Orthopaedic theatres trim bone pins, wires and spinal rods during an operation, often with no power tool at hand.
We want to supply a reusable pin cutter that one person works with two hands.

1. It cuts pins, wires and rods of implant steel up to 6.35 mm in diameter and 950 MPa in tensile strength.
2. The largest pin takes no more than 400 N on each grip.
3. Shut, it lies flat in a steriliser tray that is 620 × 250 mm clear inside.
4. It weighs 3.5 kg at most.
5. The grips hold in wet surgical gloves, and each has room for a hand 95 mm broad. At the end of the cut at least 60 mm stays free between the grips, so that no fingers are caught.
6. When a pin snaps with 400 N still on each grip, the cutting edges must not strike each other.
7. Hospital workshops resharpen the edges. The cutter must take up 1 mm of lost metal, counted over both edges together, with ordinary spanners and no new parts. The setting must then hold in use.
8. After every operation it is machine-washed, lubricated and steamed at 134 °C. It must come clean, must not rust, and nothing may flake off it.
9. We expect to sell 2,000 a year.
10. This is a premium instrument. Strength, long life and cleaning come before cost, but we will not pay for work that does nothing for the user.

The choice of processes and suppliers is open.

**Design reasoning**

**Thirty kilonewtons from two hands**

I start with the pin. A 6.35 mm pin has a section of 31.7 mm². As a cautious guess at the cutting force I take the whole section at its tensile strength: 31.7 × 950 = 30 kN. Test cuts must confirm it.

One plain pivot can't turn 400 N into that. In a 620 mm tray, with 37 mm of nose and the hand 55 mm from the handle's end, the lever is 528 mm. A pin 18.4 mm from the pivot then needs 30,000 × 18.4 / 528 = 1,045 N a hand. A hydraulic ram would do it, but its seals must live through steam and washing. A ratchet brings pawls and springs that hold soil.

I choose two levers in series. Each jaw rocks on its own bolt, and two straps tie those bolts together, 40 mm apart. The tail bolts stand 83 mm behind, so for the deep pin each jaw multiplies by 4.5. The handles join at a centre bolt and form a toggle between the tails, with halves of 23.5 and 26.6 mm. Closing the handles through 103° drives the tail bolts from 16 to 47 mm apart. The toggle stops at about 140°, well short of straight, so it can't lock.

**The head**

The edges meet in one plane, so the cut doesn't twist the head, and one jaw turned over makes the other. Each jaw is 9.6 mm plate, 128 mm long and 34 mm deep at its bolt. The edge is hollow-ground to 64° included, with a 0.3 mm land.

The worst place for the head is the nose. With the pin's centre 33.8 mm ahead, each tail carries 30 × 33.8 / 83 = 12.2 kN and each strap bolt 42.2 kN. An 11 mm bolt in double shear sees 42,200 / (2 × 94.3) = 224 MPa. The two 28 × 4.8 mm straps see about 260 MPa beside their holes.

Five links on five pivots have one freedom too many: the head could swing and let one edge creep ahead. Gear teeth on the jaws would cure that, but they are fine shapes to grind in hard steel. I put one 4 mm roller halfway between the strap bolts, half in each jaw, where it works as a single tooth. Its notch lies on the stretched side of the jaw, so a shallow R5 hollow on each side leads the tension past it. I estimate 780 MPa at the notch for a pin 20 mm ahead, still to be tested.

**Stopping short, and setting the gap**

A 6 mm rod on one handle meets a flat on the other while the edges are still 0.2 mm apart. With 400 N on each grip it carries 400 × 376 / 67.7 = 2.2 kN. The rod is bent through 20°. A straight one, square to its handle, would need a landing sunk 23° askew; the bend brings that to 13°. Its tip is ground square to the thrust, so it works as a strut. At the bow the thrust runs 2.1 mm off the centreline, which gives 79 + 220 = 299 MPa. Its thread runs right through the handle. Beside the hole 13.2 mm of the handle's width is left, 21.8 mm deep, and 400 N on the grip bends it to 400 × 308 / 1,046 = 118 MPa. Even three times that at the hole's rim is light work for steel at 42 HRC, but both sums take a steady push. A pin that snaps halfway lets the handles run on through about 58° under the hands, and that blow isn't worked out yet.

To recover 1 mm at the edges, the tails must spread by 83 / 20 = 4.2 mm. An eccentric centre bolt would need about 2.2 mm of throw, hence a bush over 15 mm across, and only friction would hold it. Instead, half of the toggle is an eye bolt through a boss on one handle, with a thin M10 × 1 nut on each side. The inner nut takes the cutting thrust and the outer one locks it. One turn closes the edges by roughly 0.2 mm, and seven turns are available. The rod's landing is 14 mm long because its tip wanders as the eye bolt is set.

**Steel and shop**

Everything I make is 420 stainless, hardened and passivated, with no coating to flake. Jaws and straps are at 52 HRC, handles at 42.

- **Jaws and straps** are laser-cut from 10 and 5 mm plate, machined, hardened and ground. This asks for one thickness, and for bevels that run out on a cutter's radius under the straps.
- **Handles** are drop-forged, then milled, drilled and turned. Milled from bar, each would start as about 40 × 20 × 452 mm, or 2.8 kg, for a part of roughly 1 kg. Forging asks for a parting line in the middle plane and stock on the head. Milling asks for open forks and a 2.5 mm radius in the corners of the nut seats.
- **Pivot bolts** are cold-headed and thread-rolled. Straps plus jaw measure 19.2 mm, the same as a handle's head, so one bolt serves all five pivots.
- **The eye bolt, roller and small lock nut** are turned from bar. The stop rod is bent from wire.

I buy the thin nuts, and the M8 all-metal lock nuts and washers, in A2 stainless. Each pivot nut clamps its washer against the bolt's shoulder, which leaves 0.06 mm of side play, so the joint stays free when the nut is tight.

**Putting it together**

Two bolts go through the first strap, then the jaws, the roller, the second strap, washers and nuts. The eye bolt takes its inner nut, the adjuster handle and the outer nut, and that handle is bolted to its jaw tail. The stop rod, with its lock nut on, is screwed into the plain handle and locked with its curve in the plane of the handles. That handle goes over the other tail and the eye, the last two bolts go in, and the handles' three bolts get their washers and nuts. Last, the edge gap is set with the handles on the stop and the jaws' noses pressed toward each other.

**Against the brief**

1. *Capacity:* missed at the nose, and to be tested deeper in. The largest pin goes in 18.4 mm ahead of the strap bolts with the jaws wide open. The thinnest wires need a test too, since 0.2 mm, with the play on top, stays open between the edges. Heavy pins must be cut deep: at the very nose I estimate up to 1,600 MPa in the eye bolt, against a yield of 1,350, and the jaw notch is also too highly stressed there for long life. No rule keeps heavy pins off the nose, so the eye bolt and the jaws must be made strong enough for a lifetime of cuts there.
2. *400 N a grip:* missed on the largest pin. If the full 30 kN is there when the edges are 30% through, the handles stand 95° apart. The tail thrust is 6.7 kN at 21 mm from the centre bolt, and the hands push toward each other 244 mm from it: 6,670 × 21.1 / 244 = 577 N. Halfway through it is about 430 N. Friction comes on top. By the same sum a 5 mm pin takes about 290 N. Filling the tray with 60 mm more handle would still leave about 500 N, add 0.26 kg and spread the hands further, and they already start 0.7 m apart. I keep the shorter handles and ask the buyer: accept this force, rate the cutter for 5 mm pins, or pay for a new lever train?
3. *Tray:* met, at 560 × 207 mm.
4. *Mass:* met as drawn, at 3.0 kg. The stronger jaws and eye bolt must fit in the 0.5 kg that is left.
5. *Grips:* room met, with 110 mm of knurl on each and 130 mm clear between them on the stop. Hold in wet gloves is to be tested.
6. *Edges at the snap:* missed if the gap is set wrong. Set right, they stay 0.2 mm apart on the stop; the blow itself is to be worked out and tested. The gap must be set with the play pressed shut, since at the strap bolts alone 0.04 mm in each hole lets the edges shift 2 × 0.08 × 120 / 83 = 0.23 mm at the nose. It must also be set on the stop, because edges that meet first overload the eye bolt. A workshop can set it wrong, so the eye bolt, the jaws, the straps and their bolts must be sized to bear 400 N a grip with the edges touching. Each tail then carries 400 × 376 / 8.6 = 17.5 kN, which means about 1,900 MPa at the jaw notch as drawn, and at least 17.5 × (83 + 37) / 37 = 57 kN on each strap bolt. Once 1 mm has been ground off, the toggle stands straighter and these loads rise by about a fifth.
7. *Resharpening:* met by calculation, with about 1.5 mm of take-up, if the edges are ground over their full length, also under the straps, and to a taper that takes most off the nose, since the jaws turn as they close up. Whether the locked nuts hold is to be tested, and so is the spanner room at the inner nut, where only 8.5 mm lies between its seat and the centre bolt's eye.
8. *Washing and steam:* to be tested. The cutter must be washed both open and shut to reach the hollows by the roller. A blind hole for the stop rod would leave a pocket 5 mm deep below it. The hole therefore goes right through the handle, and the rod fills it to 0.3 mm short of the outer face. The thread between them is still a place to watch. Rust needs a test over many cycles, first on the handles, since tempering 420 down to 42 HRC costs it some resistance. If they rust, their steel or its tempering must change.
9. *2,000 a year:* met by the choice of processes, for which 2,000 of each handle, 4,000 jaws and 10,000 pivot bolts are ordinary batches.
10. *Cost:* not costed. The forged and machined handles will weigh most.

**What comes next**

None of this is in the model that follows, and all of it holds up release:

1. Redraw the jaws.
2. Work out the eye bolt, with its nuts and boss, the straps with their bolts, and the stop rod and handles under the blow.
3. Settle the hand force with the buyer.

design.py (build123d, millimetres) builds the pieces and their assembly, and ends with product, the parts list, where each made piece names the folder of its shop programs. Its other words: bodies: what moves as one, the first standing still; joints: a tree, each at 0 in the pose drawn; after: joints that move first; holds_by: the pair that keeps a setting, or hand, or load; stops: copies that meet at the end of a range; loops: pins that close a linkage; order: each copy with the way it comes from, and how far; show: about six seconds of the product at work; stands: false if it is held, hung or bolted down; comes_out: pulls right out; along: threaded on before the wire is fixed; yearly: how many are made in a year; spec: the ratings, loads, sizes and flows of such a product.

FILE: design.py
"""Surgical pin cutter: a toggle between the handles drives two lever jaws. It cuts pins to 6.35 mm."""
from math import acos, asin, degrees, hypot, radians, sqrt, tan

from build123d import *


# Pivots: one shoulder bolt serves all five
TAIL_R, EYE_R = 8, 8.5  # the eyes round a tail bolt and round the centre bolt
JAW_T, STRAP_T = 9.6, 4.8  # ground from 10 and 5 plate
HEX_AF, HEX_CORNERS, HEX_H, CROWN_D, CROWN_H = 14, 15.6, 6.5, 12, 1
BORE, BORE_PLAY = 11, 0.04  # H7/e7 running fit
SIDE_PLAY, FORK_PLAY = 0.06, 0.1  # along a bolt's shoulder and in a fork: the edges stay within 0.1 of each other
ROOT_R = 0.5  # fillet under a head, cleared by a countersink
BOLT_M, BOLT_PITCH, BOLT_END, BOLT_CHAMFER = 8, 1.25, 13, 0.8  # rolled end for an ISO M8 nut
WASHER_D, WASHER_BORE, WASHER_T = 15, 8.4, 1.6  # ISO 7092 M8
PIVOT_NUT = (BOLT_M, 13, 8)  # ISO 7042 M8 all-metal lock nut, tightened to 10 N m: thread, across flats, height
NUT_FACE, NUT_CHAMFER = 0.95, 30  # a nut's round face as a share of its flats, and the angle beyond it
SHOULDER_D, MOUTH_D = BORE - BORE_PLAY, BORE + 2 * ROOT_R
BOLT_BLANK = BOLT_M - 0.65 * BOLT_PITCH
HEAD_T, FORK_W = JAW_T + 2 * STRAP_T, JAW_T + FORK_PLAY
SHOULDER_L = HEAD_T + SIDE_PLAY

# Jaw, about its strap bolt, as it stands when shut; rounds and hollows are (x, y, radius)
PIVOT_Y = 20
TAIL = (83, 3.5)
NOSE_X, NOSE_Y, NOSE_R = -37, -8.5, 2
BACK = (2, -31, 45)
BEVEL, HOLLOW_R = 32, 20  # hollow-ground: a wedge of about 70 degrees over the 2 mm that bite
EDGE_L, RUN_OUT_R = 25, 5  # the bevels run out under the straps
EDGE_GAP, LAND = 0.2, 0.3  # the gap on the closing stop, and the flat on the edge
PIN_D, PIN_L, PIN_CHAMFER, NOTCH_D = 4, 9.4, 0.4, 4.2  # timing pin and its notch
RELIEF_X, RELIEF_R, RELIEF_DEPTH = 7.5, 5, 2.8  # an open hollow on each side leads the cut's tension past the notch
RELIEFS = [(x, RELIEF_DEPTH - RELIEF_R - PIVOT_Y) for x in (RELIEF_X, -RELIEF_X)]
EDGE_Y = EDGE_GAP / 2 - PIVOT_Y
HOLLOW = Vector(NOSE_X, EDGE_Y, LAND / 2) + Vector(0, 0, HOLLOW_R).rotate(Axis.X, BEVEL)  # the middle of the front hollow

# Strap
STRAP_W, STRAP_L, STRAP_END_R, STRAP_CORNER_R, STRAP_CHAMFER = 28, 64, 22, 2, 1

# Both handles, about the tail bolt: x along the shaft, y toward the other handle
SHAFT_Y, SHAFT_D, HANDLE_L = 4.5, 19, 444
GRIP_D, GRIP_L, GRIP_CHAMFER = 19.5, 110, 1  # the diamond knurl is rolled on but drawn smooth
NECK_X, NECK_R = 118, 120
INNER_TAPER, SWEEP_R = 2, 20  # the edge that faces the other handle, and the hollow that ends it
FORK_FLOOR = 10

# Plain handle
CENTRE, WAIST, PLAIN_SWEEP = (5, 23), (-8, 14.5, -6.5), 88
PLAIN_FORK_LEAN = -14  # the fork's floor clears both eyes

# Stop rod
ROD_D, ROD_FROM_NECK, ROD_CHAMFER = 6, 43.5, 1
ROD_FOOT, ROD_BEND, ROD_R, ROD_TIP = 10, 20, 60, 12.5
ROD_THRUST = 10  # the lean of the line from its foot to its tip; the tip is ground square to it
LANDING_D = 8  # a flat on the other handle, square to that line too, so that the rod is a strut and can't skid
LANDING_RUN = (1, -5)  # it runs as far as the adjuster moves the rod's tip along the handle
ROD_PITCH, ROD_IN, ROD_THREAD = 0.75, 21.5, 26  # a fine thread right through the handle: no blind hole to hold soil
ROD_NUT = (ROD_D, 8, 5)
RECESS_D, RECESS_L = 6.2, 1.5  # the rod's thread ends in this recess of its lock nut

# Adjuster handle and eye bolt; the seats are measured from the centre bolt, along and across the eye bolt
ADJUST_ANGLE, ADJUSTER_SWEEP, HORN_HOLLOW = 51, 80, (-2, -48.5, -40)
INNER_SEAT, OUTER_SEAT, NOTCH_TOP = 17, 45.5, 54
SEAT_FRONT, SEAT_BACK, THROAT = -10, 13, -8.5
SEAT_R = 2.5  # a cutter's radius stays in the corner of each seat
ADJUSTER_FORK_LEAN = 20  # the fork's floor spares the inner seat
STUD_M, STUD_L, STUD_CHAMFER = 10, 58.5, 0.7
STUD_PITCH, STUD_NECK_D, STUD_NECK_X = 1, 9.4, 10
ADJUST_NUT = (STUD_M, 16, 5)  # ISO 8675 thin nut M10 x 1
BOSS_HOLE, BOSS_MOUTH = 10.2, 10.6  # close on the thread, so that each nut bears with its whole face

JAW_ANGLE, HANDLE_ANGLE = 0.7, 15.6
HEX_TURNS = [-8, 27, 2, 30, 24]
MID = SHOULDER_L / 2 + BOLT_END
FLIP, ON_BASE = Rot(180, 0, 0), (Align.CENTER, Align.CENTER, Align.MIN)
FAR_JAW = Pos(0, PIVOT_Y, MID) * Rot(0, 0, -JAW_ANGLE)
NEAR_JAW = Pos(0, -PIVOT_Y, MID) * Rot(0, 0, JAW_ANGLE) * FLIP
PLAIN = Pos((NEAR_JAW * Pos(TAIL)).position) * Rot(0, 0, -HANDLE_ANGLE)
ADJUSTER = Pos((FAR_JAW * Pos(TAIL)).position) * Rot(0, 0, HANDLE_ANGLE) * FLIP
HINGE = (PLAIN * Pos(CENTRE)).position
PIVOTS = [FAR_JAW.position, NEAR_JAW.position, ADJUSTER.position, PLAIN.position, HINGE]

# Datums on the handles
NECK = [(NECK_X, SHAFT_Y - HEAD_T / 2, 0), (NECK_X, SHAFT_Y + HEAD_T / 2, 0)]
SHAFT_AXIS, SHAFT_PLANE = Axis((0, SHAFT_Y, 0), (1, 0, 0)), Plane(origin=(0, SHAFT_Y, 0))
INNER_EDGE = Pos(NECK[1]) * Rot(0, 0, -INNER_TAPER)
ROD_SEAT = INNER_EDGE * Pos(-ROD_FROM_NECK, 0)
STUD_AXIS = Pos((ADJUSTER.inverse() * Pos(HINGE)).position) * Rot(0, 0, -ADJUST_ANGLE)
INNER_NUT, OUTER_NUT = Pos(INNER_SEAT, 0) * Rot(0, -90, 30), Pos(OUTER_SEAT, 0) * Rot(0, 90, 0)
ROD, STUD, PIN = PLAIN * ROD_SEAT, ADJUSTER * STUD_AXIS, NEAR_JAW * Pos(0, -PIVOT_Y)


def fold(tails_apart):
    """The angle at the centre bolt between the two halves of the toggle."""
    a, b = (HINGE - PLAIN.position).length, (HINGE - ADJUSTER.position).length
    return degrees(acos((a * a + b * b - tails_apart**2) / (2 * a * b)))


AS_DRAWN = fold((ADJUSTER.position - PLAIN.position).length)
SHUT, OPEN = (round(AS_DRAWN - fold(apart), 1) for apart in (2 * (PIVOT_Y + TAIL[1]), 2 * TAIL_R))
ROD_END = Pos(-ROD_R, ROD_FOOT) * Rot(0, 0, ROD_BEND) * Pos(ROD_R, ROD_TIP) * Rot(0, 0, ROD_THRUST - ROD_BEND) * Rot(-90, 0, 0)
LANDING = ADJUSTER.inverse() * Pos(HINGE) * Rot(0, 0, -SHUT) * Pos(-HINGE) * ROD * ROD_END * FLIP


def on(datum, x, y, r=0):
    """A corner or circle that is dimensioned from a datum."""
    point = (datum * Pos(x, y)).position
    return point.X, point.Y, r


def outline(corners):
    """The face inside a string drawn anticlockwise round circles (x, y, r): r > 0 is a round, r < 0 a hollow, 0 a corner."""
    runs = []
    for (x0, y0, r0), (x1, y1, r1) in zip(corners, corners[1:] + corners[:1]):
        way = Vector(x1 - x0, y1 - y0)
        out = way.normalized().rotate(Axis.Z, -90 - degrees(asin((r1 - r0) / way.length)))
        runs.append((Vector(x0, y0) + out * r0, Vector(x1, y1) + out * r1))
    with BuildSketch() as sketch:
        with BuildLine():
            for (start, end), (onward, _) in zip(runs, runs[1:] + runs[:1]):
                Line(start, end)
                if (onward - end).length > 1e-6:
                    TangentArc(end, onward, tangent=end - start)
        make_face()
    return sketch.face()


JAW_CORNERS = [(NOSE_X, EDGE_Y, 0), (0, EDGE_Y, 0), (*TAIL, TAIL_R), BACK, (NOSE_X + NOSE_R, NOSE_Y, NOSE_R)]
PLAIN_CORNERS = [*NECK, on(INNER_EDGE, -PLAIN_SWEEP, SWEEP_R, -SWEEP_R), (*CENTRE, EYE_R), WAIST, (0, 0, TAIL_R)]
ADJUSTER_CORNERS = [
    *NECK, on(INNER_EDGE, -ADJUSTER_SWEEP, SWEEP_R, -SWEEP_R),
    on(STUD_AXIS, INNER_SEAT, SEAT_BACK), on(STUD_AXIS, INNER_SEAT - SEAT_R, THROAT, -SEAT_R),
    (0, 0, TAIL_R), HORN_HOLLOW, on(STUD_AXIS, OUTER_SEAT, SEAT_FRONT),
    on(STUD_AXIS, OUTER_SEAT + SEAT_R, SEAT_BACK - SEAT_R, -SEAT_R), on(STUD_AXIS, NOTCH_TOP, SEAT_BACK)]


def make_jaw():
    """Bevelled alike on both faces, so that one jaw turned over is the other."""
    with BuildPart() as jaw:
        extrude(outline(JAW_CORNERS), JAW_T / 2, both=True)
        with Locations((0, 0), TAIL):
            Hole(BORE / 2)
        with Locations((0, -PIVOT_Y)):
            Hole(NOTCH_D / 2)
        with Locations(RELIEFS):
            Hole(RELIEF_R)
        with BuildSketch(Plane(origin=HOLLOW)):
            RectangleRounded(2 * (EDGE_L + RUN_OUT_R), 2 * HOLLOW_R, RUN_OUT_R)
            split(bisect_by=Plane.XZ)
        bevel = revolve(axis=Axis(HOLLOW, (1, 0, 0)), mode=Mode.SUBTRACT)
        mirror(bevel, Plane.XY, mode=Mode.SUBTRACT)
    return jaw.part


def strap_outline():
    with BuildSketch() as sketch:
        SlotOverall(STRAP_L, 2 * STRAP_END_R, rotation=90)
        Rectangle(STRAP_W, 2 * STRAP_L, mode=Mode.INTERSECT)
        fillet([corner for corner in sketch.vertices() if abs(corner.X) > STRAP_W / 4], STRAP_CORNER_R)
    return sketch.face()


def make_strap():
    with BuildPart() as strap:
        extrude(strap_outline(), STRAP_T)
        chamfer(strap.edges().group_by(Axis.Z)[-1], STRAP_CHAMFER)
        with Locations((0, PIVOT_Y, STRAP_T), (0, -PIVOT_Y, STRAP_T)):
            CounterSinkHole(BORE / 2, MOUTH_D / 2, counter_sink_angle=90)
    return strap.part


def make_timing_pin():
    """Lies half in each jaw like one gear tooth, and keeps the two in step."""
    with BuildPart() as pin:
        Cylinder(PIN_D / 2, PIN_L)
        chamfer(pin.edges().filter_by(GeomType.CIRCLE), PIN_CHAMFER)
    return pin.part


def neck_blend():
    """The ring that rounds the corners of a flat head down to the shaft."""
    with BuildPart() as ring:
        with BuildSketch(SHAFT_PLANE):
            with Locations((NECK_X, SHAFT_D / 2 + NECK_R)):
                Circle(NECK_R)
        revolve(axis=SHAFT_AXIS)
    return ring.part


def shaft(*grip):
    """The round part of a handle; grip: (x, radius) from the plain shaft to the end."""
    with BuildPart() as bar:
        with BuildSketch(SHAFT_PLANE):
            Polygon((NECK_X, 0), (grip[-1][0], 0), *grip[::-1], (NECK_X, SHAFT_D / 2), align=None)
        revolve(axis=SHAFT_AXIS)
    return bar.part


def handle(corners, eyes, fork_lean):
    start, r, step = HANDLE_L - GRIP_L, GRIP_D / 2, (GRIP_D - SHAFT_D) / 2
    with BuildPart() as body:
        extrude(outline(corners), HEAD_T / 2, both=True)
        add(neck_blend(), mode=Mode.SUBTRACT)
        add(shaft((start - step, SHAFT_D / 2), (start, r), (HANDLE_L - GRIP_CHAMFER, r), (HANDLE_L, r - GRIP_CHAMFER)))
        with Locations(*[Pos(eye) * side * Pos(0, 0, HEAD_T / 2) for eye in eyes for side in (Location(), FLIP)]):
            CounterSinkHole(BORE / 2, MOUTH_D / 2, HEAD_T, counter_sink_angle=90)
        with Locations(Rot(0, 0, fork_lean) * Pos(FORK_FLOOR, 0)):
            Box(4 * EYE_R, 10 * EYE_R, FORK_W, align=(Align.MAX, Align.CENTER, Align.CENTER), mode=Mode.SUBTRACT)
    return body.part


def make_plain_handle():
    """Its fork takes a jaw's tail and the eye of the eye bolt."""
    with BuildPart() as plain:
        add(handle(PLAIN_CORNERS, [(0, 0), CENTRE], PLAIN_FORK_LEAN))
        with Locations(ROD_SEAT * Rot(-90, 0, 0)):
            Hole(ROD_D / 2)
    return plain.part


def make_adjuster_handle():
    """Its boss is squeezed between the two nuts of the eye bolt."""
    with BuildPart() as adjuster:
        add(handle(ADJUSTER_CORNERS, [(0, 0)], ADJUSTER_FORK_LEAN))
        with Locations(STUD_AXIS * INNER_NUT, STUD_AXIS * OUTER_NUT):
            CounterSinkHole(BOSS_HOLE / 2, BOSS_MOUTH / 2, OUTER_SEAT - INNER_SEAT, counter_sink_angle=90)
        with BuildSketch(LANDING):
            SlotArc(Edge.make_line(*[(x, 0) for x in LANDING_RUN]), LANDING_D)
        extrude(amount=LANDING_D, mode=Mode.SUBTRACT)
    return adjuster.part


def make_eye_bolt():
    """One half of the toggle: two nuts set its length, and with it the gap between the edges."""
    r, neck = STUD_M / 2, STUD_NECK_D / 2
    with BuildPart() as bolt:
        with BuildSketch():
            with BuildLine():
                ball = RadiusArc((-EYE_R, 0), (sqrt(EYE_R**2 - neck**2), neck), EYE_R)
                Polyline(ball @ 1, (STUD_NECK_X - STUD_PITCH, neck), (STUD_NECK_X, r), (STUD_L - STUD_CHAMFER, r),
                         (STUD_L, r - STUD_CHAMFER), (STUD_L, 0), ball @ 0)
            make_face()
        revolve(axis=Axis.X)
        with Locations((0, 0, JAW_T), (0, 0, -JAW_T)):
            Box(2 * EYE_R, 2 * EYE_R, JAW_T, mode=Mode.SUBTRACT)
        Hole(BORE / 2)
    return bolt.part


def make_pivot_bolt():
    """The nut draws its washer against the shoulder, so the joint stays free."""
    corner, shoulder, blank, r = HEX_CORNERS / 2, SHOULDER_D / 2, BOLT_BLANK / 2, BOLT_M / 2
    run_out, end = -SHOULDER_L - BOLT_PITCH, -SHOULDER_L - BOLT_END
    with BuildPart() as bolt:
        with BuildSketch():
            RegularPolygon(HEX_AF / 2, 6, major_radius=False)
        extrude(amount=HEX_H)
        with BuildSketch(Plane.XZ):
            Polygon((0, 0), (corner, 0), (corner, HEX_H - CROWN_H), (CROWN_D / 2, HEX_H), (0, HEX_H), align=None)
        revolve(mode=Mode.INTERSECT)
        with BuildSketch(Plane.XZ):
            Polygon((0, 0), (0, end), (r - BOLT_CHAMFER, end), (r, end + BOLT_CHAMFER), (r, run_out), (blank, run_out),
                    (blank, -SHOULDER_L), (shoulder, -SHOULDER_L), (shoulder, 0), align=None)
        revolve()
        rings = bolt.edges().filter_by(GeomType.CIRCLE).filter_by_position(Axis.Z, run_out + ROOT_R, ROOT_R)
        fillet([level.sort_by(SortBy.RADIUS)[0] for level in rings.group_by(Axis.Z)], ROOT_R)
    return bolt.part


def make_stop_rod():
    """Meets the other handle just before the edges touch, and takes the blow when the pin snaps."""
    with BuildPart() as rod:
        with BuildLine():
            foot = Line((0, -ROD_IN), (0, ROD_FOOT))
            bend = JernArc(foot @ 1, foot % 1, ROD_R, ROD_BEND)
            PolarLine(bend @ 1, ROD_TIP, 90 + ROD_BEND)
        with BuildSketch(Plane.XZ.offset(ROD_IN)):
            Circle(ROD_D / 2)
        sweep()
        chamfer([end.edge() for end in rod.faces().filter_by(GeomType.PLANE)], ROD_CHAMFER)
        split(bisect_by=Plane(ROD_END), keep=Keep.BOTTOM)
    return rod.part


def nut(thread, flats, height):
    face, drop = NUT_FACE * flats / 2, flats / 8
    rim = face + drop / tan(radians(NUT_CHAMFER))
    with BuildPart() as body:
        with BuildSketch(Plane.XZ):
            Polygon((thread / 2, 0), (face, 0), (rim, drop), (rim, height - drop), (face, height), (thread / 2, height), align=None)
        revolve()
        with BuildSketch():
            RegularPolygon(flats / 2, 6, major_radius=False)
        extrude(amount=height, mode=Mode.INTERSECT)
    return body.part


def make_lock_nut():
    """Jammed on the handle, it keeps the stop rod's curve in the plane of the handles."""
    with BuildPart() as lock:
        add(nut(*ROD_NUT))
        with Locations((0, 0, ROD_NUT[2])):
            Hole(RECESS_D / 2, RECESS_L)
    return lock.part


def make_washer():
    with BuildPart() as washer:
        Cylinder(WASHER_D / 2, WASHER_T, align=ON_BASE)
        Hole(WASHER_BORE / 2)
    return washer.part


if __name__ == "__main__":
    jaw, strap, bolt, washer = make_jaw(), make_strap(), make_pivot_bolt(), make_washer()
    pivot_nut, adjusting_nut = nut(*PIVOT_NUT), nut(*ADJUST_NUT)
    face = Pos(0, 0, SHOULDER_L / 2)
    assembly = Compound(children=[
        Pos(0, 0, MID - STRAP_T) * face * strap,  # Strap-1
        Pos(0, 0, MID + STRAP_T) * FLIP * face * strap,  # Strap-2
        FAR_JAW * jaw,  # Jaw-1
        NEAR_JAW * jaw,  # Jaw-2
        PIN * make_timing_pin(),  # Timing pin-1
        PLAIN * make_plain_handle(),  # Plain handle-1
        ADJUSTER * make_adjuster_handle(),  # Adjuster handle-1
        STUD * make_eye_bolt(),  # Eye bolt-1
        STUD * INNER_NUT * adjusting_nut,  # Adjusting nut-1
        STUD * OUTER_NUT * adjusting_nut,  # Adjusting nut-2
        ROD * make_stop_rod(),  # Stop rod-1
        ROD * Rot(-90, 0, 30) * make_lock_nut(),  # Lock nut-1
        *[Pos(at) * face * Rot(0, 0, turn) * bolt for at, turn in zip(PIVOTS, HEX_TURNS)],  # Pivot bolt
        *[Pos(at) * FLIP * face * washer for at in PIVOTS],  # Washer
        *[Pos(at) * FLIP * face * Pos(0, 0, WASHER_T) * Rot(0, 0, 30) * pivot_nut for at in PIVOTS],  # Pivot nut
    ])


def made(folder, finish="stainless steel", **more):
    return {"folder": folder, "material": "stainless steel 420", "finish": finish, **more}


def bought(name, **more):
    return {"bought": name, "material": "stainless steel 304", "finish": "stainless steel", **more}


def thread(male, d, pitch, start, end):
    return [{"male": male, "d": d, "pitch": pitch, "from": start, "to": end}]


def fasteners(*numbers):
    return [f"{name}-{n}" for n in numbers for name in ("Pivot bolt", "Washer", "Pivot nut")]


SWING = round(degrees(asin(TAIL[1] / hypot(*TAIL)) + asin((PIVOT_Y - TAIL_R) / hypot(*TAIL))), 1)  # of each jaw
TURNS = 360 / STUD_PITCH  # degrees of an adjusting nut to a millimetre
SPARE = STUD_L - STUD_CHAMFER - OUTER_SEAT - ADJUST_NUT[2]
SETTING = [(STUD_NECK_X + ADJUST_NUT[2] - INNER_SEAT) * TURNS, round(SPARE) * TURNS]
CUT_FORCE, CUT_ARM, HAND_FORCE = 30000, 20, 400  # a 6.35 pin of implant steel, set deep between the edges
UP, DOWN, ALONG_STUD, ALONG_ROD = [0, 0, 1], [0, 0, -1], Plane(STUD).x_dir, Plane(ROD).y_dir
BRIGHT = "polished stainless steel"

product = {
    "name": "Surgical pin cutter, 559 mm",
    "yearly": 2000,
    "pieces": {
        "Jaw": made("jaw"),
        "Strap": made("strap"),
        "Timing pin": made("timing_pin"),
        "Plain handle": made("plain_handle", BRIGHT, threads=thread(False, ROD_D, ROD_PITCH, on(ROD_SEAT, 0, 0), on(ROD_SEAT, 0, -ROD_IN))),
        "Adjuster handle": made("adjuster_handle", BRIGHT),
        "Eye bolt": made("eye_bolt", threads=thread(True, STUD_M, STUD_PITCH, [STUD_L, 0, 0], [STUD_NECK_X, 0, 0])),
        "Pivot bolt": made("pivot_bolt", BRIGHT, threads=thread(True, BOLT_M, BOLT_PITCH, [0, 0, -SHOULDER_L - BOLT_END], [0, 0, -SHOULDER_L - BOLT_PITCH])),
        "Stop rod": made("stop_rod", BRIGHT, threads=thread(True, ROD_D, ROD_PITCH, [0, -ROD_IN, 0], [0, ROD_THREAD - ROD_IN, 0])),
        "Lock nut": made("lock_nut", threads=thread(False, ROD_D, ROD_PITCH, [0, 0, 0], [0, 0, ROD_NUT[2] - RECESS_L])),
        "Adjusting nut": bought("ISO4035 M10x1"),  # the inner one carries the thrust of the cut, the outer one locks the setting
        "Pivot nut": bought("all-metal lock nut M8, ISO 7042, A2", threads=thread(False, BOLT_M, BOLT_PITCH, [0, 0, 0], [0, 0, PIVOT_NUT[2]])),
        "Washer": bought("small washer M8, ISO 7092, A2"),
    },
    "bodies": {  # the timing pin floats between both jaws, and a bolt with its nut may turn in its holes
        "straps": ["Strap-1", "Strap-2", *fasteners(1, 2)],
        "far jaw": ["Jaw-1"],
        "near jaw": ["Jaw-2", "Timing pin-1"],
        "plain handle": ["Plain handle-1", "Stop rod-1", "Lock nut-1", *fasteners(4, 5)],
        "eye bolt": ["Eye bolt-1"],
        "inner nut": ["Adjusting nut-1"],
        "outer nut": ["Adjusting nut-2"],
        "adjuster handle": ["Adjuster handle-1", *fasteners(3)],
    },

    "joints": [
        {"name": "far jaw", "type": "hinge", "on": "straps", "moves": "far jaw", "at": FAR_JAW.position, "axis": DOWN},
        {"name": "near jaw", "type": "hinge", "on": "straps", "moves": "near jaw", "at": NEAR_JAW.position, "axis": UP},
        {"name": "tail", "type": "hinge", "on": "near jaw", "moves": "plain handle", "at": PLAIN.position, "axis": DOWN},
        {"name": "handles", "type": "hinge", "on": "plain handle", "moves": "eye bolt", "at": HINGE, "axis": UP,
         "range": [SHUT, OPEN], "holds_by": "hand"},
        {"name": "lock", "type": "screw", "on": "eye bolt", "moves": "outer nut", "at": HINGE, "axis": ALONG_STUD, "pitch": STUD_PITCH,
         "range": [0, (STUD_L - OUTER_SEAT) * TURNS], "comes_out": True, "holds_by": ["Adjusting nut-2", "Adjuster handle-1"]},
        {"name": "edge gap", "type": "screw", "on": "eye bolt", "moves": "inner nut", "at": HINGE, "axis": ALONG_STUD, "pitch": STUD_PITCH,
         "range": SETTING, "after": {"handles": OPEN / 2, "lock": SETTING[1]}, "holds_by": ["Adjusting nut-1", "Adjuster handle-1"]},
        # with the outer nut slack, the boss can also lift off the inner nut
        {"name": "seat", "type": "hinge", "on": "inner nut", "moves": "adjuster handle", "at": (STUD * INNER_NUT).position, "axis": ALONG_STUD},
    ],
    "loops": [
        {"between": ["far jaw", "adjuster handle"], "at": ADJUSTER.position, "axis": UP},
        {"between": ["far jaw", "near jaw"], "type": "slot", "at": PIN.position, "axis": UP, "along": Plane(FAR_JAW).y_dir},
    ],
    "stops": [
        {"joint": "handles", "at": SHUT, "between": ["Stop rod-1", "Adjuster handle-1"]},
        {"joint": "handles", "at": OPEN, "between": ["Jaw-1", "Jaw-2"]},  # the handles' tail eyes meet with them
    ],

    "order": [
        {"put": ["Strap-1"]},
        {"put": ["Pivot bolt-1", "Pivot bolt-2"], "from": UP, "travel": 35},
        {"put": ["Jaw-1"], "from": DOWN, "travel": 30},
        {"put": ["Jaw-2"], "from": DOWN, "travel": 30},
        {"put": ["Timing pin-1"], "from": DOWN, "travel": 30},
        {"put": ["Strap-2"], "from": DOWN, "travel": 20},
        {"put": ["Washer-1", "Washer-2"], "from": DOWN, "travel": 15},
        {"put": ["Pivot nut-1", "Pivot nut-2"], "from": DOWN, "travel": 15},
        {"group": "adjuster", "steps": [
            {"put": ["Eye bolt-1"]},
            {"put": ["Adjusting nut-1"], "from": ALONG_STUD, "travel": 55},
            {"put": ["Adjuster handle-1"], "from": ALONG_STUD, "travel": 60},
            {"put": ["Adjusting nut-2"], "from": ALONG_STUD, "travel": 20}]},
        {"put": ["@adjuster"], "from": [1, 0, 0], "travel": 40},
        {"put": ["Pivot bolt-3"], "from": UP, "travel": 35},
        {"group": "stop", "steps": [
            {"put": ["Stop rod-1"]},
            {"put": ["Lock nut-1"], "from": -ALONG_ROD, "travel": 35},
            {"put": ["Plain handle-1"], "from": -ALONG_ROD, "travel": 30}]},
        {"put": ["@stop"], "from": [0, -1, 0], "travel": 70},
        {"put": ["Pivot bolt-4", "Pivot bolt-5"], "from": UP, "travel": 35},
        {"put": ["Washer-3", "Washer-4", "Washer-5"], "from": DOWN, "travel": 15},
        {"put": ["Pivot nut-3", "Pivot nut-4", "Pivot nut-5"], "from": DOWN, "travel": 15},
    ],
    "show": [
        {"move": {"handles": OPEN}, "seconds": 1.5},
        {"move": {"handles": SHUT}, "seconds": 2},
        {"move": {"handles": OPEN / 2}, "seconds": 1},
        {"move": {"handles": SHUT}, "seconds": 1},
        {"move": {"handles": 0}, "seconds": 0.5},
    ],
    "stands": False,  # held in both hands, and laid flat between cuts
    "spec": {
        "grams": 3000,
        # both jaws turn against the pin, so the handles work against twice one jaw's moment
        "work": [{"drive": "handles", "by": "arm", "out": "far jaw", "travel": SWING, "newtons": 2 * CUT_FORCE * CUT_ARM}],
        "loads": [{"joint": "handles", "newtons": HAND_FORCE}],
    },
}
